We need a low warehouse robot that drives under a parts rack, lifts it, carries it and sets it down. Our customers' pickers walk half the day, and they want the racks to come to them. A full rack is 1000 kg, its centre of mass up to 1 m above the floor and up to 80 mm off the middle. The underside stands 330 mm above the floor, and the legs leave a clear square of 1350 mm. The rack must rise at least 25 mm. The robot also has to turn right round between the legs while the lifted rack keeps its heading. Each rack has a code under its middle and four pockets, 85 mm wide and 15 mm deep, on a 528 by 272 mm rectangle. The floor has codes too.

It should do 1.5 m/s loaded, lift in 4 s and turn a rack (about 1.45 m square) a quarter turn in 4 s. It runs an 8 hour shift, half of it standing, on the 48 V charging the sites already have, and docks by itself. Floors are dry indoor concrete with dips up to 10 mm and joints that stand up 2 mm. People walk there, so it has to satisfy ISO 3691-4. Keep the robot itself under 280 kg, because it rides the goods lift with a full rack.

We'll build 500 a year. It's a mid-priced product: cost matters, but a robot stuck under a rack costs the customer more. We're a plate and welding shop with a small machine room. Our welded frames come out up to a millimetre or so out of true, so don't count on better, and a steel injection mould for something the size of the whole body won't pay back at this volume.

## Design

**What the rack dictates**

The legs leave 1350 mm, and the robot must spin between them. I make the body 874 wide and 1160 long over the bumpers, with facets and large radii at the corners, so that it turns inside a 1200 circle. The load face is 300 high, and four locating cones stand 10 above it. That leaves 20 under the rack. A 62 stroke takes the face to 362, so the rack hangs 32 clear.

The hard case is a stop. With a robot of about 250 kg, 1250 kg at 1.5 m/s² needs 1875 N at the floor.

**Keeping the drive wheels on the floor**

Two driven wheels on the centre line let the robot spin on the spot, and four castors steady it. Six wheels on a rigid frame would leave the drive wheels hanging over a dip. Sprung drive wheels are the usual cure, but at a friction of 0.4 the springs must press with 1875 / 0.4 = 4.7 kN, and the empty robot weighs only 2.5 kN. They would lift it off its castors. A frame hinged in the middle would follow the floor, but the lift and the one-piece body would have to bend with it.

So the frame is rigid and stands on three pivots. On each side a rocker of 19 mm S355 plate joins a drive wheel to a rear castor, hinged 135 behind the axle. In front, a beam with two castors rocks about a lengthwise pin. The drive wheels then carry about half of the gross weight, loaded or empty. The rockers swing 3° each way, which follows 14 mm of dip; the beam swings 2°.

The load sets the front castors. A rack 80 ahead of the middle, in a full stop, puts (215 + 139) / 532 = 0.67 t of payload on the pair. With the frame's share that is about 362 kg each. A 300 kg castor is too small, so the front pair are 500 kg twins, 80 in diameter. The rear pair are rated 300 kg and see about 280 at worst. That is too close on estimated weights: the supplier must confirm the rating at 1.5 m/s, or the rockers need heavier castors.

Each wheel has a 750 W servo on a 20:1 planetary reducer. At 3000 rpm a 200 mm wheel runs at 1.57 m/s. The stop needs 1875 × 0.1 / 2 = 94 N m a wheel; the drive gives 44 continuously and 110 at peak. Two 6008 bearings in a turned carrier hold the axle, so the reducer carries torque only.

**Lifting in 177 mm of height**

Base plate and lowered platform are 177 apart, and motors fill much of that. A scissor with 400 mm arms that starts 30 high needs 10.5 / tan 4.3° = 140 kN. Four screws would fit the height, but they need a belt round the wheel motors and a frame truer than we weld.

I use one crank. It swings a torque tube through a connecting rod, and two tie rods swing a second tube alike. Arms of 85 on both tubes push the platform up through four links. Payload, platform and disc make 10.5 kN; times the 31 throw that is 325 N m, or about 350 with the rod's angle, against 450 from a 750 W servo on a 250:1 reducer. Half a turn takes 2.5 s. The dead centres end the stroke, so there is no stop to run into, and the raised rack asks almost no torque. The rod's 11 kN goes into a separate 100 mm bearing round the crank.

The welded frame's errors are met with spherical bearings in the tubes, one short bush on each guide post, and shims picked for each clevis. Holes that must line up are reamed after welding.

**Turning under a rack that stands still**

The disc needs an open middle for the camera that reads the rack's code; a second one reads the floor's codes through the base plate. Both have yet to be tried. In a stop, with the payload 80 off the middle, its overturning moment is about 1.8 kN m, which puts the load's line 186 from the axis. The bearing's race has a radius of 166, so a plain thrust race would lift on the far side. I take a four-point slewing ring with a 250 bore and external teeth. A 400 W servo drives it through 50:1 and 6:1: 1.27 × 300 × 0.85 = 324 N m. A full rack has about 350 kg m², so it reaches 60°/s in about 1.1 s, and a quarter turn takes about 2.6 s.

The disc is sand-cast A356, 840 across, with a 6 mm skin and twelve ribs. A 10 mm steel disc would weigh 41 kg. Rubber facing grips the rack, and the cones, 76 across and 10 high, enter its pockets of 85 by 15. That leaves 4.5 all round, and parking so closely is to be tested.

**Frame, skin and safety**

The frame is mostly laser-cut S355 plate, with side webs tenoned into a 6.35 base. This needs no press tools. The body is one vacuum-formed ABS shell, 4.8 thick; injection moulding it would need the large mould we can't pay for. Formed ends stray, so it keeps 4 from what it drops over, apart from the four brackets it is screwed to. The front fascia and the two rear corner panels are smaller and are injection moulded in PC-ABS, and the hollow bumpers are EPDM.

A safety scanner looks out of the nose, leaning 2.5° down. Its plane is below 200 mm from 0.25 m ahead, so it sees a person lying down. A stop takes 0.75 m of braking plus 0.07 of reaction, inside a 1.3 m field. Without that field, as in reverse, the robot creeps at 0.12 m/s. Then the switch strips in the bumpers stop it in about 9 mm, and the rubber leads the shell by 12 or more. That guards only the bare robot: a lifted rack stands 145 beyond the bumpers at each end, and in a quarter turn its corners sweep round at about 1.1 m/s. Before release, more safety scanners must watch behind and beside the rack, and stop reversing and turning while anyone is in its way; where they fit, and how their fields spare the rack's own legs as these sweep past, has to be worked out, and they add cost. The model doesn't have them yet: it still has only the scanner in the nose.

A 48 V, 40 Ah pack lies at the rear. Power cables run along the right side and signals along the left; motor cables cross a bridge in the middle, and one free loop follows the platform. There are nineteen harnesses.

**Building and mending it**

Frame first, then lift drive, torque tubes, rockers, beam and castors. The platform comes down with ring and turning drive and is pinned. Battery, end modules, trays and most looms follow, then shell and disc. A front castor's wheels hide two of its four screws, so the fitter swings it half round. For a battery change the shell and the left service cover come off, two cable ties are cut, the rear end unplugs and leaves by four screws, the rear strap is unscrewed and the front one slackened, and the pack slides out rearward under the lowered disc.

**Against the brief**

- Fit under the rack: met, 310 over the cones against 330.
- Rack raised 25: met, 32.
- Turning between the legs: met, 1200 in 1350.
- 1.5 m/s: met, 1.57.
- Lift in 4 s: met, 2.5. Quarter turn in 4 s: the drive needs about 2.6; to be tested with the added scanners, which must not stop it for the rack's own legs.
- 1000 kg: the drives have the torque; the strength of frame and cast disc is to be worked out and tested. I want the first frame proof-loaded, with an eye on the base plate beside the wheel notches.
- Load 80 off the middle: met only with gentle starts. With it 80 behind, a start harder than about 0.85 m/s² would lift the front castors, so the drivers hold every start to 0.7. A full stop from the reverse creep also unloads them, for the 0.08 s that it lasts; how far they rise is to be worked out and tested, and if the rack rocks, the creep must be slower and its stop softer.
- Dips of 10: met, 14. Joints of 2: to be tested; I expect small castors to manage about 3 from a standstill.
- Under 280 kg: to be tested by weighing the first one. The assemblies add up to about 250.
- 8 hours: to be tested; 1.92 kWh allows 240 W on average.
- ISO 3691-4: not met while nothing watches behind and beside the rack; the rest is to be assessed. The full stop needs a friction of about 0.38 with the load centred and 0.47 with it 80 ahead, so a wet or dusty floor lengthens it. Before release, the scanner's field must be set to the longest stop measured on such floors with the load 80 ahead, plus the rack's overhang of 145 and a margin; if that takes more than 1.3 m, the robot will slow down sooner in the aisles.
- 48 V charging and docking: provided by rear contacts; docking is to be tested, and the buyer must be asked whether the contacts and the pack's charging voltage suit the sites' chargers.
- Not getting stuck under a rack: not met. A key frees the wheels' brakes for pushing, and a rescue pack can wake a flat robot, but nothing lowers a lift that fails when raised. A way to wind it down by hand must be added.
- Cost: not costed; parts and shop hours must be priced before release.

Other weak spots still open are full speed in one direction only, which the buyer must be asked about, little margin on the rear castors, and a front castor rating that the supplier must confirm.

design.py (build123d, millimetres) builds the pieces and their assembly, and ends with product, the parts list, where each made piece names the folder of its shop programs. Its other words: bodies: what moves as one, the first standing still; joins: how the copies of a body hold; joints: a tree, each at 0 in the pose drawn; stops: copies that meet at the end of a range; loops: pins that close a linkage; couples: gears, screws, belts and cables; rolls: how it runs on the floor; order: each copy with the way it comes from, and how far; show: about six seconds of the product at work; along: threaded on before the wire is fixed; carries: the load of its use; yearly: how many are made in a year; spec: the ratings, loads, sizes and flows of such a product; drives: what moves each axis; tools: tool points with their payload; unit: two parts of one bought reducer or screw; harnesses: wires and cables with their ends, holds and runs, cut to length. Part 1 of 4:

FILE: design.py
"""Under-ride lifting AGV for 1000 kg: two driven wheels on rockers, a crank lift and a turntable. The front is -x."""

from functools import cache
from math import acos, atan2, cos, degrees, hypot, pi, radians, sin, sqrt, tan

from build123d import *


# Stock sheet and plate
SHEET, PLATE_5, PLATE_6, PLATE_8, PLATE_10, PLATE_13, PLATE_16, PLATE_19 = 3.04, 4.76, 6.35, 7.94, 9.53, 12.7, 15.88, 19.05
THIN_SHEET, COVER_T = 1.9, 0.91
CLEAR = {3: 3.4, 4: 4.5, 5: 5.5, 6: 6.6, 8: 9, 10: 11}  # ISO 273 clearance holes

# Shell
BODY_X, BODY_Y = 569, 437  # half length and half width at the hem
KNEE_Y, FACET = 178, 30  # where the end breaks into the corner facet, and by what angle
END_R, CORNER_R = 300, 126
HEM_Z, TOP_Z = 58, 296
DRAFT, WALL = 1, 4.8  # formed in a hollow tool
CROWN_R, CROWN_SLOPE, CROWN_BLEND, CREASE_R = 460, 16, 150, 11
WELL_D = 844
ARCH_X, ARCH_LEAN, ARCH_Z, ARCH_R = 352, 19, 238, 50  # the openings for the black panels
APRON_Y, APRON_Z = 215, 113  # the orange middle of the rear
WINDOW_W, WINDOW_H, WINDOW_Z = 36, 48, 151
TRIM_R, GLUE_LINE = 4.8, 0.06
SHELL_SCREW_R, SHELL_SCREW_ANGLE = 530, 25
SHELL_HOLE = 8  # lets the shell be centred on the disc
SHELL_GAP = 4  # to all that the shell drops over: forming strays by 2.8 an end, and 15 K take 0.7

# Black panels, lenses and controls; u runs along the corner facet toward the side
PANEL_T, PANEL_INSET = 3, WALL + SHELL_GAP + 0.9
PANEL_Z0, PANEL_Z1 = 110.5, 244
PANEL_U0, PANEL_U1, FASCIA_X, GATE_TAB = -104, 210, 364, 14
PANEL_END_X = 340  # the rear panels end square to their wall, behind the shell's side
PANEL_SCREW_U, FASCIA_SCREW_Y, PANEL_FOOT_T = (-18, 100), 40, 2.5  # the panels' feet
PANEL_TAB, PANEL_TAB_HOLE = (18, 20), 11
SLOT_W, SLOT_H, SLOT_Z = 410, 28, 218
LENS = [(-62, 227), (-48, 196), (26, 196), (122, 208), (116, 227)]
LENS_R, LENS_T, LENS_LIP, LENS_PROUD = 7, 2, 5, 1.5
LAMP_U, LAMP_Z, LAMP_DEPTH = 18, 212, PANEL_INSET + 18
LAMP_L, LAMP_W, LAMP_HOLES = 130, 22, 104
STOP_U, BUTTON_U, CONTROL_Z = 20, (56, 86), 140
STOP_HOLE, BUTTON_HOLE = 22.3, 19.2  # IEC 60947-5-1 panel hole; 19 mm button
STOP_WELL, STOP_SEAT = 45, PANEL_INSET + 20  # the head stands 19.5 out of the panel, level with the bumper; latched, all 15 of its rim are still out
STOP_BRACKET = (44, 17, 160)  # width, foot, top

# Bumpers and skirts
BUMPER_Z0, BUMPER_Z1, BUMPER_OUT, BUMPER_EDGE = 25, 108, 11, 2.5
SKIRT_X, SKIRT_Y, SEAM = 287, BODY_Y - 6, 2
DECK_INSET, SETBACK = 14, 30  # the steel stands so far inside the hem all round, and further back at both ends
CARRIER_X, CARRIER_DEPTH = BODY_X - DECK_INSET - SETBACK, DECK_INSET + SETBACK * cos(radians(FACET))
CARRIER_Z1, CARRIER_LOW, CARRIER_STEP, CARRIER_END = 112, 56, 22, 280
STRIP_Z, STRIP_H, STRIP_T, STRIP_END, STRIP_LEAD_Y = 58, 14, 4, 357, 90  # switch strip, round both corners to x = STRIP_END
# The bumpers lead the shell by 14 in front and 12 behind. A stop from the 0.12 m/s creep takes 9: 2 to close the strip, 2.4 in 20 ms, 4.8 at 1.5 m/s2
BUMPER_SKIN, BUMPER_WALL, BUMPER_RIB, BUMPER_LIP = 3, 2.5, 4, (2.5, 7)  # the rib presses the strip and then buckles
PORT_W, PORT_H, PORT_Z = 72, 30, 84
KEY_POCKET = (54, 282)  # in the rear bumper's right corner: width, y
KEY_U, KEY_SWITCH_HOLE = 0, 16.2  # the brake release at its bottom; IEC 60947-5-1 panel hole

# Disc
DISC_D, DISC_TOP, FACING_T, OPENING_D = 840, 300, 3, 216
FITTING_D, FITTING_GRID = 76, (528, 272)
RING_SCREW_R, RIM_SCREW_R = 137, 380

# Frame
BASE_Z = 26
FLOOR = BASE_Z + PLATE_6


def polar(r, angle, centre=(0, 0)):
    return (centre[0] + r * cos(radians(angle)), centre[1] + r * sin(radians(angle)))


def ring(r, count, start=0, centre=(0, 0)):
    return [polar(r, start + 360 * k / count, centre) for k in range(count)]


def grid(w, h, centre=(0, 0)):
    return [(centre[0] + i * w / 2, centre[1] + j * h / 2) for i in (-1, 1) for j in (-1, 1)]


def slope(angle):
    return tan(radians(angle))


# Frame
WEB_Y, WEB_TOP, WEB_HUMP = 284, 165, 198
CROSS_TUBE_X, CROSS_TUBE = -339, (30, 70, 3)
BULKHEAD_X, BRACE_X, HINGE_BRACE_X, BRACE_TOP = 255, -57, 86.5, 135
SHAFT_X, SHAFT_Z, SHAFT_D = (-270, 135), 90, 30
SHAFT_HOLE, RUN = SHAFT_D + 0.2, 0.04  # RUN: what a running fit takes off the shaft
TENONS, TENON = (-300, -130, 110, 240), 40  # the side webs stand in slots of the base
STUB_D, STUB_FLANGE, STUB_L, STUB_SCREWS = 25, (76, 5.9), 33, ring(29, 4, 45)
WEB_OUT = WEB_Y + PLATE_8
CAMERA_HOLE, WHEEL_NOTCH = 84, (184, 301)
FOOT, FOOT_HOLE, CORNER_FOOT = 30, 18, 50  # the ends' outer feet stand so many degrees round the corner, beyond the side trays
POST_R, POST_W, POST_BEND, POST_Z = 542.5, 30, 7, 76  # the shell's brackets, on the carriers
FLANK_RIBS, FLANK_NOTCH = (-122, 135), (12, 404)  # they back the shell's sides

# Running gear
WHEEL_D, WHEEL_W, WHEEL_Y, TYRE_T = 200, 60, 370, 8
AXLE_Z = WHEEL_D / 2
CASTOR_X, CASTOR_Y, CASTOR_H, CASTOR_D, TRAIL = 412, 225, 98, 75, 24  # the rear pair, on the rockers
CASTOR_HOLES, CASTOR_PLATE, CASTOR_WELL = grid(60, 80), 5, 148
CASTOR_W, CASTOR_AXLE, FORK_CROWN, SWIVEL = 62, 12, 72, (24, 48, 72)  # the width is over both wheels; the swivel's king pin, race and head
FRONT_CASTOR_X, FRONT_CASTOR_Y, FRONT_CASTOR_H, FRONT_CASTOR_D, FRONT_TRAIL = 417, 204, 105, 80, 20  # the heavy pair, on the beam
FRONT_CASTOR_PLATE, FRONT_CASTOR_WELL = 6, 158
FRONT_CASTOR_W, FRONT_CASTOR_AXLE, FRONT_SWIVEL = 90, 17, (32, 62, 80)
ROCKER_Y, BOSS_HOLE, BOSS_L, HUB_RIM = 305, 50, 29, 59
HINGE = (SHAFT_X[1], SHAFT_Z)  # on the rear torque tube's stubs: the drive wheels carry 52% of the gross weight, and 1000 kg may stand 160 behind the centre
SWING, BEAM_SWING = 3, 2  # the drive wheels follow 14 of dip or sill; the foot of a 5% ramp takes 11
ROCKER_MID = ROCKER_Y + PLATE_19 / 2
BEAM_Z, CHEEK_Y, CHEEK_GAP = 105, 115, 34
PEG_ARM, PEG_D, PEG_COLLAR, BUFFER = 95, 18, (36, 12), (26, 20)
ROCKER_PEG_ARM = 150
PEG = (HINGE[0] + ROCKER_PEG_ARM, SHAFT_Z)
THRUST_WASHER = (30.1, 42, 2.5)  # DIN 988 support washer
PAD_W, PAD_L = 80, 104
PAD_ROOT, PAD_LAND = (-70, 20), 10  # the rear pad's seam along the rocker, and the rocker's land above it for a 7 mm fillet
PILOT, REDUCER_BC, WHEEL_BC, WHEEL_SHAFT = 80, 100, 66, 22  # size 90 planetary reducer's face
BEARING = (40, 68, 15)  # 6008
BEARING_Z, CARRIER_FLANGE, AXLE_FLANGE = (24, 55), 10, (77, 87)  # from the rocker's inner face
WHEEL_REDUCER_L, WHEEL_RATIO = 100, 20

# Lift
STROKE, ARM, LINK, ROD, THROW = 62, 85, 125, 119.5, 31  # the crank turns all round: its dead centres end the stroke
LINK_OFFSET, LINK_TOP = 80, 185
DRIVE_LEVER, TIE_LEVER = 60, 90  # degrees ahead of the lifting arms
LINK_Y, TIE_Y, ROD_Y = 255, 210, -165
PIN_D, PIN_BUSH, EYE_R, CLEVIS = 20, 23, 20, 17
PIN_GRIP, PIN_GROOVE = CLEVIS + 2 * PLATE_10, (19, 1.3, 3.8)  # DIN 471: diameter, width, far wall from the end
PIN_SHIM = (20.1, 28, 2)  # DIN 988, picked to suit the clevis as welded, which may be 1.5 narrow or wide
PIN_CLIP = PIN_GRIP + PIN_SHIM[2] + 0.2
TUBE_D, TUBE_WALL, TUBE_L, TUBE_END_PROUD, SHAFT_BUSH = 57, 4, 553, 3.3, 34
TUBE_SEAT, TUBE_SPIGOT = (50, 26), 24  # the seats are bored after welding
SPHERICAL, SPHERE_D, TUBE_SHIM = (42, 16, 20), 35.5, (25.1, 35, 2)  # ISO 12240-1 GE 25: outside, outer and inner ring's width
CRANK, CRANK_Y, CRANK_T, CRANK_SHAFT = (-126, 102.5), -108, 48, 32
CRANK_BEARING, CRANK_HUB = (100, 125, 13), (60, 10)  # 61820: takes the rod's 11 kN off the reducer's shaft
HOUSING_D, HOUSING_FLOOR, WELD_ROOM, CRANK_SHOULDER = 134, 11, 6, 3
LIFT_WEB_Y, LIFT_BC, LIFT_REDUCER_L, LIFT_RATIO = -93, 100, 150, 250
GUIDE_X, GUIDE_Y, GUIDE_Z, GUIDE_H, GUIDE_W, GUIDE_D, GUIDE_BUSH = -110, 258, 114, 50, 70, 25, 28
GUIDE_SCREWS, GUIDE_THREAD = grid(48, 28, (0, 24)), 22
GUIDE_BUSH_L, GUIDE_PLAY = 15, 0.14  # one short bush lets a web lean half a degree
CATCH_GAP = 4  # the posts' collars and washers stay clear of the whole throw, and catch the platform only when it is unpinned
SWITCH_SPOTS = [(-190, 51), (-190, 129)]  # a link pin's head covers them in the last 4 mm of the stroke
PLATFORM_Z, PLATFORM_Y, PLATFORM_HOLE = 209, 278, 220
PLATFORM_T = 18.7  # ground after welding, as the slewing ring's seat
PLATFORM_TOP = PLATFORM_Z + PLATFORM_T

# Turntable
MODULE, RING_TEETH, PINION_TEETH, BACKLASH = 3, 144, 24, 0.15
PINION_WAY, PINION_FACE, PINION_HUB, TURN_SHAFT = -35, 30, 13, 20
PINION = polar(MODULE * (RING_TEETH + PINION_TEETH) / 2, PINION_WAY)
RING_BORE, RACE_R, RING_H, RING_STEP, INNER_BC, OUTER_BC = 250, 166, 30, 6, 284, 380
GEAR_Z = PLATFORM_TOP + RING_STEP
DOWEL, DOWEL_FIT = (8, 24), 0.02  # tight below, free above
DOWEL_SLOT_L, DOWEL_SLOT_DEPTH = 10, 14  # the disc's second dowel only clocks it, and may stand 1 nearer or further
RING_DOWELS, DISC_DOWELS = ring(INNER_BC / 2, 2, 15), ring(OUTER_BC / 2, 2)  # they centre ring and disc, and line the fittings up with the home mark
TURN_PILOT, TURN_BC, TURN_DROP, TURN_NECK, TURN_RATIO = 50, 68, 103, 70, 50
HOME_SWITCH = polar(196, 55)
GUARD_R, GUARD_WALL, GUARD_EAR, GUARD_SCREWS = 42, 2, 3, [polar(52, way) for way in (72, -100)]
THROAT_SCREWS = ring(117, 3, 15)
COVER_TOP = DISC_TOP - FACING_T
DISC_Z = COVER_TOP - COVER_T
DISC_SKIN, DISC_HUB, DISC_RIM, DISC_RIBS = 6, DISC_Z - GEAR_Z - RING_H, 17, 12
RIB_W, RIB_DRAFT = (11, 7), 1.5  # at the hub and at the rim: the ribs freeze toward their risers
RIM_WALL = 5  # with its stock no thicker than the skin, so that the ribs feed it
HUB_R, HUB_BOSS, SEAT_R, SEAT_Z = (186, 194), 28, 148, 10

# Servo motors: square, length, pilot, bolt circle, screw, shaft, shaft length (IEC 60072 style faces)
MOTOR_750, MOTOR_400 = (80, 140, 70, 90, 6, 19, 35), (60, 135, 50, 70, 5, 14, 30)
MOTOR_FLANGE, LEAD_RISE, LEAD_FROM_END = 8, 20, (39, 13)  # power and encoder leads

# Electrics
PILLAR, MOUNT = 120, 20
TRAY_Z = FLOOR + PILLAR + MOUNT
TRAY_TOP = TRAY_Z + PLATE_5
FRONT_PILLARS = grid(155, 200, (-434.5, 0))
SIDE_PILLARS = [(-325, 385), (-114, 350), (115, 400), (285, 268)]
COVER_POST, TRAY_COVER_T, WIDE_WASHER = 80, 3, (6.4, 18, 1.6)  # ISO 7093
SERVICE_POSTS, COVER_SPLIT = [(285, 412), (424, 212)], 142  # all cover screws stand outside the disc; under it, the covers hook on headed posts
KEYHOLE_HEAD, KEYHOLE_SLIDE = 10, 14
MUDGUARD_Y, MUDGUARD_W, MUDGUARD_T, MUDGUARD_SCREWS = 380, 86, 1.21, [(-94, 0), (94, 0)]
BATTERY_X, BATTERY = 382, (225, 290, 190)
BATTERY_TOP = FLOOR + SHEET + BATTERY[2]
STRAP_X, STRAP_W, STRAP_SCREW_Y = (310, 472), 30, 164
STRAP_GAP = 4  # squeezes the 6 mm foam pads by a third
BOARD, BOARD_AT, BOARD_LIFT, BOARD_T = (170, 110), (-218, -361), 10, 1.6
BOARD_HOLES = [(x, y) for x in (-79, 0, 79) for y in (-49, 49)]
DRIVER, DRIVER_AT = (80, 150, 40), [(-417, -125), (-417, 125)]
COMPUTER, COMPUTER_AT = (80, 90, 40), (-417, 0)
CONVERTER, CONVERTER_AT = (74, 74, 32), (-215, 383)
SCANNER, SCANNER_AT, SOUNDER_AT = (70, 30, 78), (-514, 0), (312, -375, 90)  # square, height of the foot, height
SCANNER_DROP, SCANNER_PITCH, SCANNER_WELL = 11, 2.5, 78  # the scan plane leaves the slot 211 high, is under 200 from 0.25 m ahead, and 153 at the field's end
SAFETY, SAFETY_AT = (110, 50, 45), (212, -395)
BUS_BAR_AT = [(360, 235, 90), (305, 350, 0)]  # minus, plus
FUSE_AT = [(400, 228, 90), (200, 405, 0)]  # the converter's feeds: from the charging contacts, from the battery
CONTACTOR_AT = [(165, 352, 90), (308, 222, 0)]  # drives, charging
EAR = 3  # thickness of the bought units' mounting ears
RAIL_X, RAIL_Y, RAIL_H, RAIL_W = (-385, -450), 206, 44, 14  # power, signals
BAFFLE_X, BAFFLE_W, BAFFLE_H = -474, 380, 54
BRIDGE_TOP, BRIDGE_SCREWS = WEB_TOP + SHEET, (-228, -185)
BRIDGE_TIES = {"left": [(-135, -80), (-262, -88)], "cameras": [(-135, 0), (-262, 0)], "right": [(-135, 88), (-262, 88)], "lift": [(-262, 160)]}
TRAY_EDGE, TRAY_OUT, TRUNK_Y = 298, 424, 308  # the side trays' edges, and the looms tied along the inner one
TRUNK_TIES = {-1: (-325, -90, 50, 140, 230), 1: (-325, -210, -90, 50, 140, 230)}
LEFT_TIES, LOOP_TIE, CHARGE_TIE, REAR_PLUG = [(-325, -345), (372, -298), (-320, -406), (360, -238)], (-296, -158), (438, 188), (300, -309)
SADDLES = [((99, 99), 135), ((-20, 166), 180), ((-120, 120), 225), ((-172, 30), 270)]  # under the platform: place, heading
BASE_HEIGHT, NOSE_BASE_HEIGHT = 158, 146  # of the tie bases in the panels, and under the scanner
CAMERA, CAMERA_Z, CAMERA_SCREWS = (56, 42), (145, 200), (11, 31)
MAST_W, MAST_T, MAST_FOOT, MAST_SCREWS = PLATE_19, 12, 10, (68, 79)
BLOCK, BLOCK_NOSE, BLOCK_SCREWS = (100, 36, 9), 6.5, [(-43, 0), (43, 0)]
CONTACTS, CONTACT_HOLE, LUG_T, NUT_H = [(-18, 0), (18, 0)], 6.2, 1.2, 5.2
ISOLATOR, ISOLATOR_X, ISOLATOR_THROW, TERMINAL_DEPTH = (36, 56, 40), 509.5, 12, 8
HANGER_W, ISOLATOR_SCREWS = 58, [(-23, 0), (23, 0)]
CHARGE_SOCKET, CHARGE_SOCKET_Y, CHARGE_SOCKET_SCREWS = (48, 36.8, 16), -96, [(25, -9.55), (25, 9.55)]  # SB50 housing on the rear strap, from its mouth


def meet(a, ra, b, rb):
    """Where circles about a and b cross, on the left of the way from a to b: its angle at a."""
    d = hypot(b[0] - a[0], b[1] - a[1])
    return degrees(atan2(b[1] - a[1], b[0] - a[0]) + acos((ra * ra + d * d - rb * rb) / (2 * ra * d)))


def heading(a, b):
    return degrees(atan2(b[1] - a[1], b[0] - a[0]))


# The lift's joints when lowered, as (x, z)
PIVOTS = [(x, SHAFT_Z) for x in SHAFT_X]
LINK_TOPS = [(x + LINK_OFFSET, LINK_TOP) for x in SHAFT_X]
LINK_FEET = [polar(LINK, meet(top, LINK, pivot, ARM), top) for top, pivot in zip(LINK_TOPS, PIVOTS)]
ARM_ANGLE = heading(PIVOTS[0], LINK_FEET[0])
TIE_PINS = [polar(ARM, ARM_ANGLE + TIE_LEVER, pivot) for pivot in PIVOTS]
ROD_PIN = polar(ARM, ARM_ANGLE + DRIVE_LEVER, PIVOTS[0])
CRANK_ANGLE = 2 * heading(CRANK, ROD_PIN) - meet(CRANK, THROW, ROD_PIN, ROD)
CRANK_PIN = polar(THROW, CRANK_ANGLE, CRANK)


UP, DOWN, PX, NX, PY, NY = (0, 0, 1), (0, 0, -1), (1, 0, 0), (-1, 0, 0), (0, 1, 0), (0, -1, 0)
ON_Z = (Align.CENTER, Align.CENTER, Align.MIN)
CUT = Mode.SUBTRACT


def at(origin, z=UP, x=None):
    """A place whose z axis points along z."""
    return Plane(origin, x_dir=x or (PY if abs(z[0]) > 0.9 else PX), z_dir=z).location


def bore(d, spots=((0, 0),), z0=-500, z1=500, plane=Plane.XY):
    """Round holes at the spots of a plane, from z0 to z1 along its normal."""
    with Locations(*[plane.location * Pos(x, y, z0) for x, y in spots]):
        Cylinder(d / 2, z1 - z0, align=ON_Z, mode=CUT)


def boss(d, z0, z1, spots=((0, 0),), plane=Plane.XY):
    with Locations(*[plane.location * Pos(x, y, z0) for x, y in spots]):
        Cylinder(d / 2, z1 - z0, align=ON_Z)


def block(x0, x1, y0, y1, z0, z1, mode=Mode.ADD):
    with Locations((x0, y0, z0)):
        Box(x1 - x0, y1 - y0, z1 - z0, align=Align.MIN, mode=mode)


def countersink(d, spots, z):
    with Locations(*[(x, y, z - d / 2) for x, y in spots]):
        Cone(0, d / 2, d / 2, align=ON_Z, mode=CUT)


def outline(points, r=0, plane=Plane.XY, grow=0):
    """A polygon with rounded corners; a third number in a point is that corner's own radius."""
    turn = sum(a[0] * b[1] - b[0] * a[1] for a, b in zip(points, [*points[1:], points[0]]))
    with BuildSketch(mode=Mode.PRIVATE) as sketch:
        Polygon(*[p[:2] for p in (points if turn > 0 else points[::-1])], align=None)
        for p in points:
            if radius := p[2] if len(p) > 2 else r:
                fillet(sketch.vertices().sort_by_distance((*p[:2], 0))[0], radius)
        if grow:
            offset(amount=grow)
    return plane * sketch.sketch


def rounded(w, h, r, centre=(0, 0), plane=Plane.XY):
    x, y = centre
    return outline([(x - w / 2, y - h / 2), (x + w / 2, y - h / 2), (x + w / 2, y + h / 2), (x - w / 2, y + h / 2)], r, plane)


def hexagon(flats, z=0):
    return outline(ring(flats / sqrt(3), 6), plane=Plane.XY.offset(z))


def half_section(points):
    """The (radius, z) section of a turned piece, to revolve about z."""
    return outline(points, plane=Plane.XZ)


def turned(points):
    with BuildPart() as part:
        revolve(half_section(points), Axis.Z)
    return part.part


def tube(inside, outside, z0, z1):
    with BuildPart() as part:
        boss(outside, z0, z1)
        bore(inside)
    return part.part


def folded(line, t, r):
    """The side view of a bent strip: one face follows the (x, z) line, the metal lies to its left, r is the inner radius."""
    ways = [heading(a, b) for a, b in zip(line, line[1:])]
    near, far = [], []
    for point, before, after in zip(line, [ways[0], *ways], [*ways, ways[-1]]):
        turn = (after - before + 180) % 360 - 180
        near.append((*point, (r + t * (turn > 0)) * bool(turn)))
        far.append((*polar(t / cos(radians(turn / 2)), before + turn / 2 + 90, point), (r + t * (turn < 0)) * bool(turn)))
    return outline(near + far[::-1], plane=Plane.XZ)


KEYS = {14: (5, 2.3), 19: (6, 2.8), 20: (6, 2.8), 22: (6, 2.8), 32: (10, 3.3)}  # DIN 6885: shaft, width, depth in the hub


def keyway(shaft, z0=-200, z1=200):
    width, depth = KEYS[shaft]
    block(0, shaft / 2 + depth, -width / 2, width / 2, z0, z1, CUT)


def key(shaft, z0, z1):
    width, depth = KEYS[shaft]
    extrude(rounded(width - 0.02, z1 - z0, width / 2 - 0.1, (0, (z0 + z1) / 2), Plane.YZ), shaft / 2 + depth - 0.3)


def spots(places):
    return [(place.position.X, place.position.Y) for place in places]


# ---------------------------------------------------------------- Skin. Both ends are drawn at +x.
CORNER = Plane((0, 0, 0), x_dir=(*polar(1, FACET + 90), 0), z_dir=(*polar(1, FACET), 0))  # u, height, outward
FACET_R = BODY_X * cos(radians(FACET)) + KNEE_Y * sin(radians(FACET))


def plan(inset, z=0, stretch=0):
    """The body's outline from above, inset from the hem; stretch moves both ends outward."""
    x, y, knee = BODY_X - inset + stretch, BODY_Y - inset, KNEE_Y - inset * slope(FACET / 2)
    quarter = [(x, knee, END_R - inset), (x - (y - knee) * slope(FACET), y, CORNER_R - inset)]
    half = quarter + [(-a, b, r) for a, b, r in quarter[::-1]]
    return outline(half + [(a, -b, r) for a, b, r in half[::-1]], plane=Plane.XY.offset(z))


def deck(out=0, z=0):
    """The inner face of the bumpers' carriers from above, or an outline so far outside it."""
    return plan(DECK_INSET - out, z, -SETBACK)


def crown_z(r):
    return TOP_Z - (r - CROWN_R) * slope(CROWN_SLOPE)


@cache
def hull(depth, z0=HEM_Z, crease=CREASE_R):
    """The closed body, depth below the shell's outer face."""
    far, high = 700, TOP_Z + 10
    with BuildPart() as body:
        loft([plan(depth + (z - HEM_Z) * slope(DRAFT), z) for z in (z0, high)], ruled=True)
        crown = [(0, 0), (far, 0), (far, crown_z(far) - depth / cos(radians(CROWN_SLOPE))),
                 (CROWN_R - depth * slope(CROWN_SLOPE / 2), TOP_Z - depth, CROWN_BLEND - depth), (0, TOP_Z - depth)]
        revolve(half_section(crown), Axis.Z, mode=Mode.INTERSECT)
        walls = [f for f in body.faces() if abs(f.normal_at().Z) < 0.1]
        fillet({e for f in walls for e in f.edges() if e.bounding_box().min.Z > ARCH_Z}, crease - depth)
    return body.part


def arch_x(z):
    return ARCH_X + (z - HEM_Z) * slope(ARCH_LEAN)


SHELL_SCREW_TURNS = [Rot(0, 0, end + side * SHELL_SCREW_ANGLE) for end in (180, 0) for side in (-1, 1)]
SHELL_SEAT = Pos(SHELL_SCREW_R, 0, crown_z(SHELL_SCREW_R)) * Rot(0, CROWN_SLOPE, 0)


def make_shell():
    far = BODY_X + 20
    arch = [(arch_x(0), 0), (far, 0), (far, ARCH_Z), (arch_x(ARCH_Z), ARCH_Z, ARCH_R)]
    with BuildPart() as rear_opening:
        extrude(outline(arch, plane=Plane.XZ), far, both=True)
        half = [(APRON_Y, APRON_Z), (APRON_Y, ARCH_Z, TRIM_R), (far, ARCH_Z), (far, 0)]
        extrude(outline(half + [(-p[0], *p[1:]) for p in half[::-1]], plane=Plane.YZ), far, mode=Mode.INTERSECT)
    with BuildPart() as shell:
        add(hull(0))
        add(hull(WALL, HEM_Z - 10), mode=CUT)
        bore(WELL_D, z0=TOP_Z - 2 * WALL)
        add(rear_opening.part, mode=CUT)
        extrude(outline([(-p[0], *p[1:]) for p in arch], plane=Plane.XZ), far, both=True, mode=CUT)
        extrude(rounded(WINDOW_W, WINDOW_H, TRIM_R, (0, WINDOW_Z), Plane.YZ), far, mode=CUT)
        for turn in SHELL_SCREW_TURNS:
            bore(SHELL_HOLE, z0=-10, z1=10, plane=Plane(turn * SHELL_SEAT))
    return shell.part


def panel_inset(z):
    return PANEL_INSET + (z - BUMPER_Z1) * slope(DRAFT)


@cache
def liner(depth):
    """The body that the black panels follow, depth below their outer face."""
    with BuildPart() as body:
        loft([plan(panel_inset(z) + depth, z) for z in (0, DISC_TOP)], ruled=True)
    return body.part


def lens_prism(grow, taper=0):
    """The lens's outline, pushed out through the corner."""
    with BuildPart(mode=Mode.PRIVATE) as prism:
        loft([outline(LENS, LENS_R, CORNER.offset(FACET_R - 10 + d), grow - d * slope(taper)) for d in (-20, 20)], ruled=True)
    return prism.part


def corner_openings(controls):
    """What pierces a corner: the lens window, and a hole for each (u, diameter) of controls."""
    with BuildPart(mode=Mode.PRIVATE) as openings:
        add(lens_prism(0.25, -1))
        for u, d in controls:
            add(Solid.make_cylinder(d / 2, 30, Plane(CORNER.location * Pos(u, CONTROL_Z, FACET_R - 23))))
    return openings.part


def facet_seat(u, hand=1):
    """Where a panel's foot is screwed down behind a corner; x points outward."""
    return Rot(0, 0, hand * FACET) * Pos(FACET_R - CARRIER_DEPTH - PANEL_TAB_HOLE, hand * u, CARRIER_Z1)


def nose_seat(hand=1):
    return Pos(CARRIER_X - PANEL_TAB_HOLE, hand * FASCIA_SCREW_Y, CARRIER_Z1)


def panel_feet(places):
    """Ribbed, forked feet that reach from a panel back over the bumper to its carrier"""
    t, tip, root, lean, heel = PANEL_FOOT_T, -7, 62, slope(0.6), PANEL_TAB_HOLE + SHEET
    section = lambda x, half, low, high: outline([(-half, low), (half, low), (half, high), (-half, high)], plane=Plane.YZ.offset(x))
    with BuildPart(mode=Mode.PRIVATE) as foot:
        loft([section(x, half, (heel - x) * lean, t + (x - 4) * lean) for x, half in ((tip, 9), (root, 12))])
        loft([section(7, 0.7, 1, t - 0.5), section(root, 1.3, 1, 16)])
        extrude(outline([(tip, -2.8), (2.2, -2.2, 2), (2.2, 2.2, 2), (tip, 2.8)]), t, mode=CUT)
    with BuildPart(mode=Mode.PRIVATE) as feet:
        with Locations(*places):
            add(foot.part)
        add(liner(1), mode=Mode.INTERSECT)
    return feet.part


def rear_panel(controls, left=False):
    feet = panel_feet([facet_seat(u) for u in PANEL_SCREW_U])
    with BuildPart() as panel:
        size, middle = (PANEL_U1 - PANEL_U0, PANEL_Z1 - PANEL_Z0 + 4), ((PANEL_U0 + PANEL_U1) / 2, (PANEL_Z0 + PANEL_Z1) / 2)
        extrude(rounded(*size, 8, middle, CORNER.offset(FACET_R - 120)), 130, taper=0.6)
        add(liner(0), mode=Mode.INTERSECT)
        add(liner(PANEL_T), mode=CUT)
        split(bisect_by=Plane.YZ.offset(PANEL_END_X))
        add(corner_openings(controls), mode=CUT)
        add(feet)
        if left:
            mirror(about=Plane.XZ, mode=Mode.REPLACE)
    return panel.part


def make_control_panel():
    return rear_panel([(STOP_U, STOP_WELL), *[(u, BUTTON_HOLE) for u in BUTTON_U]], left=True)


def make_corner_panel():
    return rear_panel([])


def fascia_feet():
    return panel_feet([nose_seat(), Pos(facet_seat(PANEL_SCREW_U[1]).position)])


def make_fascia():
    feet = fascia_feet()
    with BuildPart() as fascia:
        extrude(rounded(2 * BODY_Y + 40, PANEL_Z1 - PANEL_Z0 + 4, 0, (0, (PANEL_Z0 + PANEL_Z1) / 2), Plane.YZ.offset(FASCIA_X)), BODY_X - FASCIA_X, taper=0.7)
        add(liner(0), mode=Mode.INTERSECT)
        add(liner(PANEL_T), mode=CUT)
        add(corner_openings([]), mode=CUT)
        add(feet)
        split(bisect_by=Plane.XZ, keep=Keep.BOTTOM)
        mirror(about=Plane.XZ)
        bore(STOP_WELL, [(-STOP_U, CONTROL_Z)], FACET_R - 23, FACET_R, Plane(Rot(0, 0, -2 * FACET) * CORNER.location))
        extrude(rounded(SLOT_W, SLOT_H, 6, (0, SLOT_Z), Plane.YZ.offset(BODY_X)), -60, taper=1, mode=CUT)  # the scanner looks out here
        block(BODY_X - PANEL_INSET - PANEL_T, BODY_X - PANEL_INSET - 0.2, -GATE_TAB, GATE_TAB, PANEL_Z0 - 2, PANEL_Z0 + 2)  # tab for the gate
    return fascia.part


LAMP_SCREWS = [(LAMP_U + s * LAMP_HOLES / 2, LAMP_Z) for s in (-1, 1)]


def make_right_lens():
    with BuildPart() as lip:
        add(lens_prism(LENS_LIP, 1))
        add(liner(PANEL_T), mode=Mode.INTERSECT)
    with BuildPart() as hollow:
        add(lens_prism(-LENS_T, 1))
        add(liner(LENS_T - LENS_PROUD), mode=Mode.INTERSECT)
        with Locations(*[CORNER.location * Pos(u, z, FACET_R - LAMP_DEPTH) for u, z in LAMP_SCREWS]):
            Cone(2.9, 3.3, LAMP_DEPTH, align=ON_Z, mode=CUT)
    with BuildPart() as lens:
        add(lens_prism(0, 1))
        add(liner(-LENS_PROUD), mode=Mode.INTERSECT)
        add(lip.part)
        add(liner(PANEL_T + LENS_T), mode=CUT)
        add(hollow.part, mode=CUT)
        with Locations(*[CORNER.location * Pos(u, z, FACET_R - LAMP_DEPTH) for u, z in LAMP_SCREWS]):
            Cone(2.9, 3.1, LAMP_DEPTH / 2, align=ON_Z)  # bosses for the lamp board
            Cone(1.2, 1.1, 12, align=ON_Z, mode=CUT)
    return lens.part


def make_left_lens():
    with BuildPart() as lens:
        add(make_right_lens())
        mirror(about=Plane.XZ, mode=Mode.REPLACE)
    return lens.part


def make_rear_window():
    with BuildPart() as window:
        extrude(rounded(WINDOW_W + 20, WINDOW_H + 20, TRIM_R), 2)
        extrude(rounded(WINDOW_W - 10, WINDOW_H - 8, 3), 2, mode=CUT)  # a finger reaches the isolator here
    return window.part


BUMPER_TAIL = [(SKIRT_X + SEAM, -30), (SKIRT_X + SEAM, HEM_Z - SEAM), *[(arch_x(z) + SEAM, z) for z in (HEM_Z - SEAM, WINDOW_Z)]]  # its end, from the side


@cache
def bumper_body():
    """The bumper's outer face, with a bevel along its upper and lower edge."""
    with BuildPart() as body:
        loft([plan(BUMPER_EDGE / 2, BUMPER_Z0, BUMPER_OUT - 2), plan(0, BUMPER_Z0 + 5, BUMPER_OUT), plan(0, BUMPER_Z1 - 6, BUMPER_OUT),
              plan(BUMPER_EDGE, BUMPER_Z1, BUMPER_OUT - 2)], ruled=True)
    return body.part


REAR_POCKETS = [(PORT_W, 0), KEY_POCKET]


def port_outline(wall=0, width=PORT_W, y=0):
    return rounded(width + 1 + 2 * wall, PORT_H + 1 + 2 * wall, 6 + wall, (y, PORT_Z), Plane.YZ)


@cache
def bumper_room(port):
    """All that lies behind the rubber: the carrier, the strip, and a chamber on each side of the rib."""
    low, high, (lip_t, lip_h) = BUMPER_Z0 + BUMPER_WALL, BUMPER_Z1 - BUMPER_WALL, BUMPER_LIP
    with BuildPart() as room:
        loft([plan(BUMPER_SKIN + bevel, z, BUMPER_OUT) for bevel, z in ((3, low), (0, low + 4), (0, high - 4), (3, high))], ruled=True)
        extrude(plan(0, STRIP_Z, BUMPER_OUT), BUMPER_RIB / 2, both=True, mode=CUT)
        for z in (low, high):  # the lips that are bonded to the carrier
            extrude(deck(SHEET + lip_t, z), lip_h, both=True, mode=CUT)
        for pocket in REAR_POCKETS * port:
            extrude(port_outline(BUMPER_WALL, *pocket), BODY_X + 20, mode=CUT)
        extrude(deck(SHEET + STRIP_T, STRIP_Z), STRIP_H / 2 + 0.5, both=True)
        extrude(deck(SHEET, -30), DISC_TOP)
    return room.part


def bumper(port):
    far, room = BODY_X + 20, bumper_room(port)
    with BuildPart() as rubber:
        extrude(outline([(far, -30), *BUMPER_TAIL, (far, WINDOW_Z)], plane=Plane.XZ), far, both=True)
        add(bumper_body(), mode=Mode.INTERSECT)
        add(room, mode=CUT)
        for pocket in REAR_POCKETS * port:
            extrude(port_outline(0, *pocket), far, mode=CUT)
    return rubber.part


def make_front_bumper():
    return bumper(port=False)


def make_rear_bumper():
    return bumper(port=True)


def make_switch_strip():
    with BuildPart() as strip:
        extrude(deck(SHEET + STRIP_T, STRIP_Z), STRIP_H / 2, both=True)
        extrude(deck(SHEET), DISC_TOP, mode=CUT)
        block(-BODY_X, STRIP_END, -BODY_X, BODY_X, 0, DISC_TOP, CUT)
        boss(6, CARRIER_X - 2, CARRIER_X + SHEET + 1, [(STRIP_LEAD_Y, STRIP_Z)], Plane.YZ)  # M5 socket
    return strip.part


DECK_CORNER = (BODY_X - SETBACK - (BODY_Y - KNEE_Y) * slope(FACET) - CORNER_R * slope(45 - FACET / 2), BODY_Y - CORNER_R)  # centre of the carrier's bend


def carrier(port):
    step = [(0, DECK_CORNER[1]), DECK_CORNER, polar(2 * CORNER_R, 90 - CARRIER_STEP, DECK_CORNER), (0, BODY_X)]
    with BuildPart() as band:
        extrude(deck(SHEET, BASE_Z), CARRIER_Z1 - BASE_Z)
        extrude(deck(), DISC_TOP, mode=CUT)
        block(-BODY_X, CARRIER_END, -BODY_X, BODY_X, 0, DISC_TOP, CUT)
        for s in (-1, 1):  # the tails are as low as the bumper's
            extrude(outline([(x, s * y) for x, y in step], plane=Plane.XY.offset(CARRIER_LOW)), DISC_TOP, mode=CUT)
        bore(8, [(STRIP_LEAD_Y, STRIP_Z)], 0, BODY_X, Plane.YZ)
        if port:
            extrude(port_outline(), BODY_X, mode=CUT)
            bore(3, [(y, PORT_Z) for y, _ in BLOCK_SCREWS], 0, BODY_X, Plane.YZ)
            bore(KEY_SWITCH_HOLE, [(KEY_U, PORT_Z)], 0, FACET_R, CORNER)
    return band.part


def make_front_carrier():
    return carrier(port=False)


def make_rear_carrier():
    return carrier(port=True)


STOP_BRACKET_LINE = [(FACET_R - STOP_SEAT - STOP_BRACKET[1], CARRIER_Z1), (FACET_R - STOP_SEAT, CARRIER_Z1), (FACET_R - STOP_SEAT, STOP_BRACKET[2])]


def make_stop_bracket():
    """Welded on the carrier's upper edge, it holds the stop button out toward the panel"""
    with BuildPart() as bracket:
        extrude(folded(STOP_BRACKET_LINE, SHEET, 3), STOP_BRACKET[0] / 2, both=True)
        bore(STOP_HOLE, [(0, CONTROL_Z)], 0, FACET_R, Plane.YZ)
    return bracket.part


def make_panel_tab():
    length, width = PANEL_TAB
    with BuildPart() as tab:
        extrude(outline([(PANEL_TAB_HOLE, -width / 2), (PANEL_TAB_HOLE, width / 2), (PANEL_TAB_HOLE - length, width / 2, 5), (PANEL_TAB_HOLE - length, -width / 2, 5)]), PLATE_5)
        bore(4)
    return tab.part


def make_skirt():
    with BuildPart() as skirt:
        extrude(outline([(-SKIRT_X, BASE_Z), (SKIRT_X, BASE_Z), (SKIRT_X, HEM_Z - 1), (-SKIRT_X, HEM_Z - 1)], 2), SHEET)
    return skirt.part


def make_fixing_tab():
    with BuildPart() as foot:
        extrude(outline([(0, -FOOT / 2), (0, FOOT / 2), (-FOOT, FOOT / 2, 5), (-FOOT, -FOOT / 2, 5)]), PLATE_5)
        bore(CLEAR[6], [(-FOOT_HOLE, 0)])
    return foot.part


FRONT, REAR = Rot(0, 0, 180), Location()
CORNER_CHORD = sqrt((CORNER_R - DECK_INSET) ** 2 - (FOOT / 2) ** 2)
END_FEET = [end * place for end in (FRONT, REAR) for s in (-1, 1)
            for place in (Pos(CARRIER_X, s * 74, FLOOR), Pos(DECK_CORNER[0], s * DECK_CORNER[1], FLOOR) * Rot(0, 0, s * CORNER_FOOT) * Pos(CORNER_CHORD, 0, 0))]
SKIRT_FEET = [Pos(x, s * SKIRT_Y, FLOOR) * Rot(0, 0, s * 90) for s in (-1, 1) for x in (FLANK_RIBS[0] - (FOOT + SHEET) / 2, FLANK_RIBS[1] + (FOOT + SHEET) / 2)]
FOOT_SCREWS = [place * Pos(-FOOT_HOLE, 0, PLATE_5) for place in END_FEET + SKIRT_FEET]

# The bracket's outer face: up from the carrier, then inward under the shell's cone
POST_LINE = [(POST_R, POST_Z), *[(r, crown_z(r) - (WALL + 0.06) / cos(radians(CROWN_SLOPE))) for r in (POST_R, SHELL_SCREW_R - 18)]]


def make_shell_bracket():
    with BuildPart() as bracket:
        extrude(folded(POST_LINE, PLATE_5, POST_BEND), POST_W / 2, both=True)
        bore(6, z0=-15, z1=0, plane=Plane(SHELL_SEAT))
    return bracket.part


def make_flank_rib():
    """Stands edge-on just behind the shell's side, from the hem to the crease"""
    hem, top = BODY_Y - WALL - SHELL_GAP, 272
    head = hem - (top - HEM_Z) * slope(DRAFT)
    with BuildPart() as rib:
        extrude(outline([(388, FLOOR), (SKIRT_Y, FLOOR), (SKIRT_Y, HEM_Z - 5), (hem, HEM_Z - 2), (head, top, 10), (head - 4, top + 10, 2), (head - 11, top + 10, 2),
                         (FLANK_NOTCH[1] + 4, TRAY_Z - 8, 50)]), SHEET)
    return rib.part


# ---------------------------------------------------------------- Frame, MIG welded
FRONT_CASTORS, REAR_CASTORS = [(-FRONT_CASTOR_X, s * FRONT_CASTOR_Y) for s in (-1, 1)], [(CASTOR_X, s * CASTOR_Y) for s in (-1, 1)]  # left, right
PILLARS = FRONT_PILLARS + [(x, s * y) for s in (-1, 1) for x, y in SIDE_PILLARS]
STRAP_SCREWS = [(x, s * STRAP_SCREW_Y) for x in STRAP_X for s in (-1, 1)]
BASE_THREADS = PILLARS + STRAP_SCREWS + spots(FOOT_SCREWS) + [(x, 0) for x in MAST_SCREWS]
BASE_CLAMPS = grid(440, 2 * (WEB_Y - 20))  # hold it on the router, where its edges are broken


def make_base_plate():
    with BuildPart() as base:
        extrude(deck(-0.3), PLATE_6)
        length, inner = WHEEL_NOTCH
        for s in (-1, 1):
            extrude(rounded(length, 200, 10, (0, s * (inner + 100))), PLATE_6, mode=CUT)
            for x, y, w, h in ((-220, 352, 160, 70), (240, 352, 180, 60), (17, 165, 124, 160), (170, 150, 130, 190), (380, 55, 180, 80)):  # windows that save weight
                extrude(rounded(w, h, 20, (x, s * y)), PLATE_6, mode=CUT)
            for x in TENONS:
                extrude(rounded(TENON + 0.2, PLATE_8 + 0.2, 0, (x, s * (WEB_Y + PLATE_8 / 2))), PLATE_6, mode=CUT)
        for x, y, w, h in ((-180, 100, 180, 280), (-478, 0, 50, 96)):
            extrude(rounded(w, h, 20, (x, y)), PLATE_6, mode=CUT)
        for well, castors in ((FRONT_CASTOR_WELL, FRONT_CASTORS), (CASTOR_WELL, REAR_CASTORS)):
            bore(well, castors)
            for x, y in castors:  # the wells open toward the corners
                way = heading((0, 0), (x / abs(x), y / abs(y) * slope(FACET)))
                extrude(rounded(well, 80, 0, (well / 2, 0), Plane(Pos(x, y) * Rot(0, 0, way))), PLATE_6, mode=CUT)
        edges = base.faces().sort_by(Axis.Z)[0].outer_wire().order_edges()
        corners = [a @ 1 for a, b in zip(edges, [*edges[1:], edges[0]]) if (a % 1).get_angle(b % 0) > 45]  # where wells and notches open
        fillet([base.edges().filter_by(Axis.Z).sort_by_distance(corner)[0] for corner in corners], 3)
        bore(CAMERA_HOLE)
        bore(CLEAR[8], BASE_CLAMPS)
        bore(6, BASE_THREADS)
    return base.part


def make_side_web():
    with BuildPart() as web:
        rear = PEG[0] + 26
        extrude(outline([(CROSS_TUBE_X - 6, FLOOR), (rear, FLOOR), (rear, 112, 15), (BULKHEAD_X + 14, 140, 30), (130, 140, 30), (70, WEB_HUMP, 30), (-60, WEB_HUMP, 20), (-80, WEB_TOP, 20),
                         (-200, WEB_TOP, 30), (CROSS_TUBE_X - 6, 120, 5)]), PLATE_8)
        for x in TENONS:
            block(x - TENON / 2, x + TENON / 2, BASE_Z + 1, FLOOR, 0, PLATE_8)
        half = [(52, AXLE_Z - 60), (52, AXLE_Z + 59), (16, AXLE_Z + 73)]  # the wheel's motor and reducer pass here
        extrude(outline(half + [(-x, z) for x, z in half[::-1]], 12), PLATE_8, mode=CUT)
        bore(STUB_D, PIVOTS)
        bore(6, [(x + a, z + b) for x, z in PIVOTS for a, b in STUB_SCREWS])
        bore(PEG_D, [PEG])
        bore(10, [(CRANK[0] + x, CRANK[1] + z) for x, z in LIFT_SCREWS])  # a straight driver reaches the lift reducer's screws here
        bore(CLEAR[8], [(GUIDE_X + x, GUIDE_Z + z) for x, z in GUIDE_SCREWS])
        bore(12, SWITCH_SPOTS)
    return web.part

def make_cross_tube():
    w, h, wall = CROSS_TUBE
    with BuildPart() as tube:
        extrude(rounded(w, h, 2 * wall), WEB_Y, both=True)
        extrude(rounded(w - 2 * wall, h - 2 * wall, wall), WEB_Y, both=True, mode=CUT)
    return tube.part


def make_bulkhead():
    with BuildPart() as web:
        extrude(outline([(-WEB_Y, FLOOR), (WEB_Y, FLOOR), (WEB_Y, 130), (-WEB_Y, 130)]), PLATE_5)
        for y in (-180, 0, 180):
            extrude(rounded(140, 50, 20, (y, 80)), PLATE_5, mode=CUT)
    return web.part


def make_lift_brace():
    """Carries the lift web's rear edge, and the crank's overhung load, to both side webs."""
    with BuildPart() as brace:
        extrude(outline([(-WEB_Y, FLOOR), (WEB_Y, FLOOR), (WEB_Y, 60), (LIFT_WEB_Y + 15, BRACE_TOP, 30), (LIFT_WEB_Y - 35, BRACE_TOP, 30), (-WEB_Y, 90)]), PLATE_5)
    return brace.part


def make_hinge_brace():
    """Keeps the side webs upright against the drive wheels, which stand outboard of the rockers' hinge."""
    half = [(24, FLOOR + 8, 4), (24, FLOOR), (WEB_Y, FLOOR), (WEB_Y, BRACE_TOP), (WEB_Y - 12, BRACE_TOP, 5), (232, 98, 30), (150, 85, 100)]
    with BuildPart() as brace:
        extrude(outline(half + [(-p[0], *p[1:]) for p in half[::-1]]), PLATE_5)
    return brace.part


LIFT_SCREWS = ring(LIFT_BC / 2, 6)


def make_lift_web():
    with BuildPart() as web:
        front, rear = CROSS_TUBE_X + CROSS_TUBE[0], BRACE_X
        x, slot = SHAFT_X[0], TUBE_D / 2 + 3
        extrude(outline([(front, FLOOR), (rear, FLOOR), (rear, WEB_TOP, WEB_TOP - BRACE_TOP - 2), (x + slot, WEB_TOP, 5), (x + slot, SHAFT_Z - slot, slot - 1), (x - slot, SHAFT_Z - slot, slot - 1),
                         (x - slot, 96), (front, 96)]), PLATE_13)
        bore(PILOT, [CRANK])
        bore(CLEAR[8], [(CRANK[0] + x, CRANK[1] + z) for x, z in LIFT_SCREWS])
        bore(5, [(x, PLATE_13 / 2) for x in BRIDGE_SCREWS], -WEB_TOP, 14 - WEB_TOP, Plane.XZ)
    return web.part


def make_beam_cheek():
    with BuildPart() as cheek:
        extrude(outline([(-CHEEK_Y, FLOOR), (CHEEK_Y, FLOOR), (CHEEK_Y, BEAM_Z + 22, 5), (-20, BEAM_Z + 44, 60), (-CHEEK_Y, BEAM_Z - 10)]), PLATE_10)
        bore(SHAFT_HOLE, [(0, BEAM_Z)])
        bore(6, [(y, BEAM_Z + z) for y, z in STUB_SCREWS])
        bore(PEG_D, [(PEG_ARM, BEAM_Z)])
        bore(44, [(-65, 72), (58, 68)])
    return cheek.part


def make_nose_rib():
    with BuildPart() as rib:
        x, half, top = -FRONT_CASTOR_X, CHEEK_GAP / 2, BEAM_Z - 10
        extrude(outline([(x - half - 16, FLOOR), (CROSS_TUBE_X, FLOOR), (CROSS_TUBE_X, top), (x + half - 4, top), (x + half - 4, 62, 8), (x - half + 4, 62, 8),
                         (x - half + 4, top), (x - half - 16, top)]), PLATE_10)
    return rib.part


# ---------------------------------------------------------------- Suspension and wheels
JOURNAL_R, SHAFT_GROOVE = (SHAFT_D - RUN) / 2, (28.6, 1.6, 4.5)  # DIN 471: diameter, width, far wall from the end


def shaft_tip(z):
    """A pivot's end beyond z, with the circlip's groove."""
    r, floor, width, end = JOURNAL_R, SHAFT_GROOVE[0] / 2, SHAFT_GROOVE[1], z + SHAFT_GROOVE[2]
    return [(r, z), (floor, z), (floor, z + width), (r, z + width), (r, end - 0.8), (r - 0.8, end), (0, end)]


def flanged_pin(r, length):
    return [(0, -length), (r - 1, -length), (r, 2 - length), (r, 0), (STUB_FLANGE[0] / 2, 0), (STUB_FLANGE[0] / 2, STUB_FLANGE[1]), (0, STUB_FLANGE[1])]


HINGE_CLIP, CHEEK_OUT = ROCKER_MID + BOSS_L / 2 + 2.2 + THRUST_WASHER[2] - WEB_OUT, CHEEK_GAP / 2 + PLATE_10
STUB_R = STUB_D / 2 - 0.01  # g6 in the side web's reamed hole
LIFT_STUB_SECTION, BEAM_PIN_SECTION = flanged_pin(STUB_R, STUB_L), flanged_pin(JOURNAL_R, round(2 * CHEEK_OUT + 3))
HINGE_STUB_SECTION = [*LIFT_STUB_SECTION[:-1], (JOURNAL_R, STUB_FLANGE[1]), *shaft_tip(HINGE_CLIP)]


def stub_axle(section):
    with BuildPart() as stub:
        revolve(half_section(section), Axis.Z)
        bore(CLEAR[6], STUB_SCREWS)
        countersink(13.6, STUB_SCREWS, STUB_FLANGE[1])
    return stub.part


def make_lift_stub():
    return stub_axle(LIFT_STUB_SECTION)


def make_hinge_stub():
    return stub_axle(HINGE_STUB_SECTION)


def make_beam_pin():
    return stub_axle(BEAM_PIN_SECTION)


def sleeve_section(inside, outside, z0, z1, c=0.5):
    a, b = inside / 2, outside / 2
    return [(a + c, z0), (b - c, z0), (b, z0 + c), (b, z1 - c), (b - c, z1), (a + c, z1), (a, z1 - c), (a, z0 + c)]


def boss_section():
    a, b, collar, end, shoulder = SHAFT_BUSH / 2, (BOSS_HOLE + 0.05) / 2, 28, BOSS_L / 2, -PLATE_19 / 2  # s6 in the bored plate
    return [(a + 1, -end), (collar - 1, -end), (collar, 1 - end), (collar, shoulder), (b, shoulder), (b, end - 1), (b - 1, end), (a + 1, end), (a, end - 1), (a, 1 - end)]


def make_pivot_boss():
    return turned(boss_section())


def stop_slots(d, arm, swing, *places):
    """The swing ends where the peg meets a slot's end."""
    with BuildSketch(mode=Mode.PRIVATE) as slots:
        with Locations(*places):
            SlotOverall(d + 2 * arm * sin(radians(swing)), d + 1, rotation=90)
    extrude(slots.sketch, PLATE_19, mode=CUT)


def make_rocker():
    with BuildPart() as rocker:
        top, tail, nose = CASTOR_H + PLATE_16 + PAD_LAND, CASTOR_X + PAD_ROOT[1], -HUB_RIM - 3
        extrude(outline([(nose, AXLE_Z - HUB_RIM, 55), (45, AXLE_Z - HUB_RIM, 40), (PEG[0] + 30, SHAFT_Z - 38, 100), (tail, CASTOR_H - 14, 5), (tail, top, 2), (PEG[0] + 30, SHAFT_Z + 38, 100),
                         (110, SHAFT_Z + 45, 60), (40, AXLE_Z + HUB_RIM, 50), (nose, AXLE_Z + HUB_RIM, 55)]), PLATE_19)
        for x, d in ((198, 36), (242, 26)):  # they save weight
            bore(d, [(x, SHAFT_Z)])
        bore(PILOT, [(0, AXLE_Z)])
        bore(CLEAR[8], ring(REDUCER_BC / 2, 4, 45, (0, AXLE_Z)))
        bore(8, ring(REDUCER_BC / 2, 4, 0, (0, AXLE_Z)))
        bore(BOSS_HOLE, [HINGE])
        stop_slots(BUFFER[0], ROCKER_PEG_ARM, SWING, PEG)
    return rocker.part


BEAM_CLAMPS = [(-60, 0), (60, 0)]  # hold it on the mill


def make_beam():
    with BuildPart() as beam:
        seat, neck, tip = FRONT_CASTOR_H + PLATE_13 - BEAM_Z, CHEEK_Y + 25, FRONT_CASTOR_Y + 25
        half = [(CHEEK_Y, -33, 15), (neck, seat, 10), (tip, seat), (tip, seat + 18, 5), (neck + 20, 44, 100)]
        extrude(outline([(0, -42, 200), *half, *[(-p[0], *p[1:]) for p in half[::-1]]]), PLATE_19)
        bore(BOSS_HOLE)
        bore(CLEAR[8], BEAM_CLAMPS)
        stop_slots(PEG_D, PEG_ARM, BEAM_SWING, (PEG_ARM, 0), (-PEG_ARM, 0))
    return beam.part


def make_castor_pad():
    """Reaches in from the rocker's tail, and is widest at its seam, which is welded above and below."""
    x, y, root = PAD_W / 2, PAD_L / 2, ROCKER_Y - CASTOR_Y
    with BuildPart() as pad:
        extrude(outline([(-x, -y, 5), (x, -y, 5), (x, y - 6, 10), (PAD_ROOT[1], root, 1), (PAD_ROOT[0], root, 1), (-x, 20, 40)]), PLATE_16)  # the rear corner clears the bumper's carrier
        bore(8, CASTOR_HOLES)
    return pad.part


def make_beam_pad():
    with BuildPart() as pad:
        extrude(rounded(PAD_W, PAD_L, 8), PLATE_13)
        bore(8, CASTOR_HOLES)
    return pad.part


def stop_peg_section():
    r, (collar, t), tip, foot = PEG_D / 2, PEG_COLLAR, round(ROCKER_Y + PLATE_19 - WEB_OUT) + 1, -7
    return [(0, foot), (r - 0.6, foot), (r - 0.1, foot + 0.5), (r - 0.1, 0), (collar / 2, 0), (collar / 2, t), (r, t), (r, tip - 1), (r - 1, tip), (0, tip)]


def make_stop_peg():
    return turned(stop_peg_section())


def wheel_carrier_section():
    seat, end, flange = BEARING[1] / 2 - 0.005, AXLE_FLANGE[0] - 1, PLATE_19 + CARRIER_FLANGE
    clip, spigot = BEARING_Z[1] + BEARING[2], (PILOT - RUN) / 2
    return [(31, 11), (spigot - 1, 11), (spigot, 12), (spigot, PLATE_19), (HUB_RIM, PLATE_19), (HUB_RIM, flange - 1), (HUB_RIM - 1, flange), (42, flange), (42, end - 1), (41, end),
            (seat + 0.5, end), (seat, end - 0.5), (seat, clip + 2.65), (35.5, clip + 2.65), (35.5, clip), (seat, clip), (seat, BEARING_Z[0]), (31, BEARING_Z[0])]  # DIN 472 groove


def make_wheel_carrier():
    with BuildPart() as housing:
        revolve(half_section(wheel_carrier_section()), Axis.Z)
        bore(CLEAR[8], ring(REDUCER_BC / 2, 8))
    return housing.part


def axle_section():
    r, hole, clip, shoulder, (z0, z1) = BEARING[0] / 2 + 0.005, WHEEL_SHAFT / 2, BEARING_Z[0], BEARING_Z[1] + BEARING[2], AXLE_FLANGE  # k5 seats
    pilot = (BEARING[0] - RUN) / 2
    return [(hole + 0.5, 14), (r - 1, 14), (r, 15), (r, clip - 1.85), (18.75, clip - 1.85), (18.75, clip), (r, clip), (r, shoulder), (24, shoulder), (24, z0), (42.5, z0), (42.5, z1 - 1),
            (41.5, z1), (pilot, z1), (pilot, z1 + 5), (pilot - 1, z1 + 6), (hole, z1 + 6), (hole, 14.5)]


def make_axle():
    with BuildPart() as axle:
        revolve(half_section(axle_section()), Axis.Z)
        keyway(WHEEL_SHAFT)
        bore(8, ring(WHEEL_BC / 2, 6))
    return axle.part


RIM_R, WHEEL_WEB = WHEEL_D / 2 - TYRE_T, AXLE_FLANGE[1] + ROCKER_Y - WHEEL_Y
WHEEL_WINDOWS, WHEEL_WINDOW_D = ring(61, 6, 30), 22
WHEEL_HOLLOW = [(46, WHEEL_WEB - 2), (RIM_R - 8, WHEEL_WEB - 2, 5), (RIM_R - 6, -WHEEL_W / 2)]  # stays as cast
RIM_GROOVES, RIM_GROOVE = (-18, 18), (6, 2.5)  # they key the tyre sideways
ANCHORS, ANCHOR_D = [Rot(0, 0, 30 * k) * at((RIM_R, 0, 0), PX) for k in range(12)], 10  # the tyre runs into these holes and carries the torque


def wheel_section():
    half, pilot = WHEEL_W / 2, BEARING[0] / 2
    width, floor = RIM_GROOVE[0] / 2, RIM_R - RIM_GROOVE[1]
    grooves = [p for z in RIM_GROOVES for p in ((RIM_R, z - width), (floor, z - width), (floor, z + width), (RIM_R, z + width))]
    return [(RIM_R, -half), *grooves, (RIM_R, half), (pilot, half), (pilot, WHEEL_WEB + 0.5), (pilot + 0.5, WHEEL_WEB), (44, WHEEL_WEB), *WHEEL_HOLLOW]


def make_wheel():
    with BuildPart() as wheel:
        revolve(half_section(wheel_section()), Axis.Z)
        bore(CLEAR[8], ring(WHEEL_BC / 2, 6))
        bore(WHEEL_WINDOW_D, WHEEL_WINDOWS)
        for anchor in ANCHORS:
            bore(ANCHOR_D, z0=-12, z1=1, plane=Plane(anchor))
    return wheel.part


def make_tyre():
    half, floor = WHEEL_W / 2, RIM_R - RIM_GROOVE[1]
    with BuildPart() as pegs:
        for anchor in ANCHORS:
            boss(ANCHOR_D, -12, 1, plane=Plane(anchor))
        revolve(half_section([(0, -half), (0, WHEEL_HOLLOW[0][1]), *WHEEL_HOLLOW[1:]]), Axis.Z, mode=CUT)
    with BuildPart() as tyre:
        revolve(half_section([(floor - 1, -half), (WHEEL_D / 2, -half, 3), (WHEEL_D / 2, half, 3), (floor - 1, half)]), Axis.Z)
        revolve(half_section(wheel_section()), Axis.Z, mode=CUT)
        add(pegs.part)
    return tyre.part


SPACER_L = BEARING_Z[1] - BEARING_Z[0] - BEARING[2]
AXLE_SPACER_SECTION, HOUSING_SPACER_SECTION = sleeve_section(BEARING[0] + 0.3, 48, 0, SPACER_L, 0.3), sleeve_section(61, BEARING[1] - 0.3, 0, SPACER_L, 0.3)


def make_axle_spacer():
    return turned(AXLE_SPACER_SECTION)


def make_housing_spacer():
    return turned(HOUSING_SPACER_SECTION)


# ---------------------------------------------------------------- Lift
def make_torque_tube():
    with BuildPart() as shaft:
        boss(TUBE_D, -TUBE_L / 2, TUBE_L / 2)
        bore(TUBE_D - 2 * TUBE_WALL)
        bore(TUBE_SEAT[0], z0=TUBE_L / 2 - TUBE_SEAT[1])
        bore(TUBE_SEAT[0], z1=TUBE_SEAT[1] - TUBE_L / 2)
    return shaft.part


def tube_end_section():
    """From the tube's end face outward."""
    seat, spigot, rim, end = SPHERICAL[0] / 2 - 0.005, TUBE_SEAT[0] / 2 - 0.05, TUBE_D / 2, TUBE_END_PROUD  # K7 seat
    shoulder = end - SPHERICAL[1]
    return [(18.5, -TUBE_SPIGOT), (spigot - 1, -TUBE_SPIGOT), (spigot, 1 - TUBE_SPIGOT), (spigot, 0), (rim, 0), (rim, end - 0.5), (rim - 0.5, end), (seat + 0.5, end), (seat, end - 0.5), (seat, shoulder), (18.5, shoulder)]


def make_tube_end():
    """Bonded into the tube's bored seat. Its spherical bearing takes up what the welded frame is out of line."""
    return turned(tube_end_section())


LEVER_HUB_R, LEVER_FLANK_R, LEVER_BLEND = 36, 32, 20  # the flanks stand back from the hub, to pass the cross tube at full lift
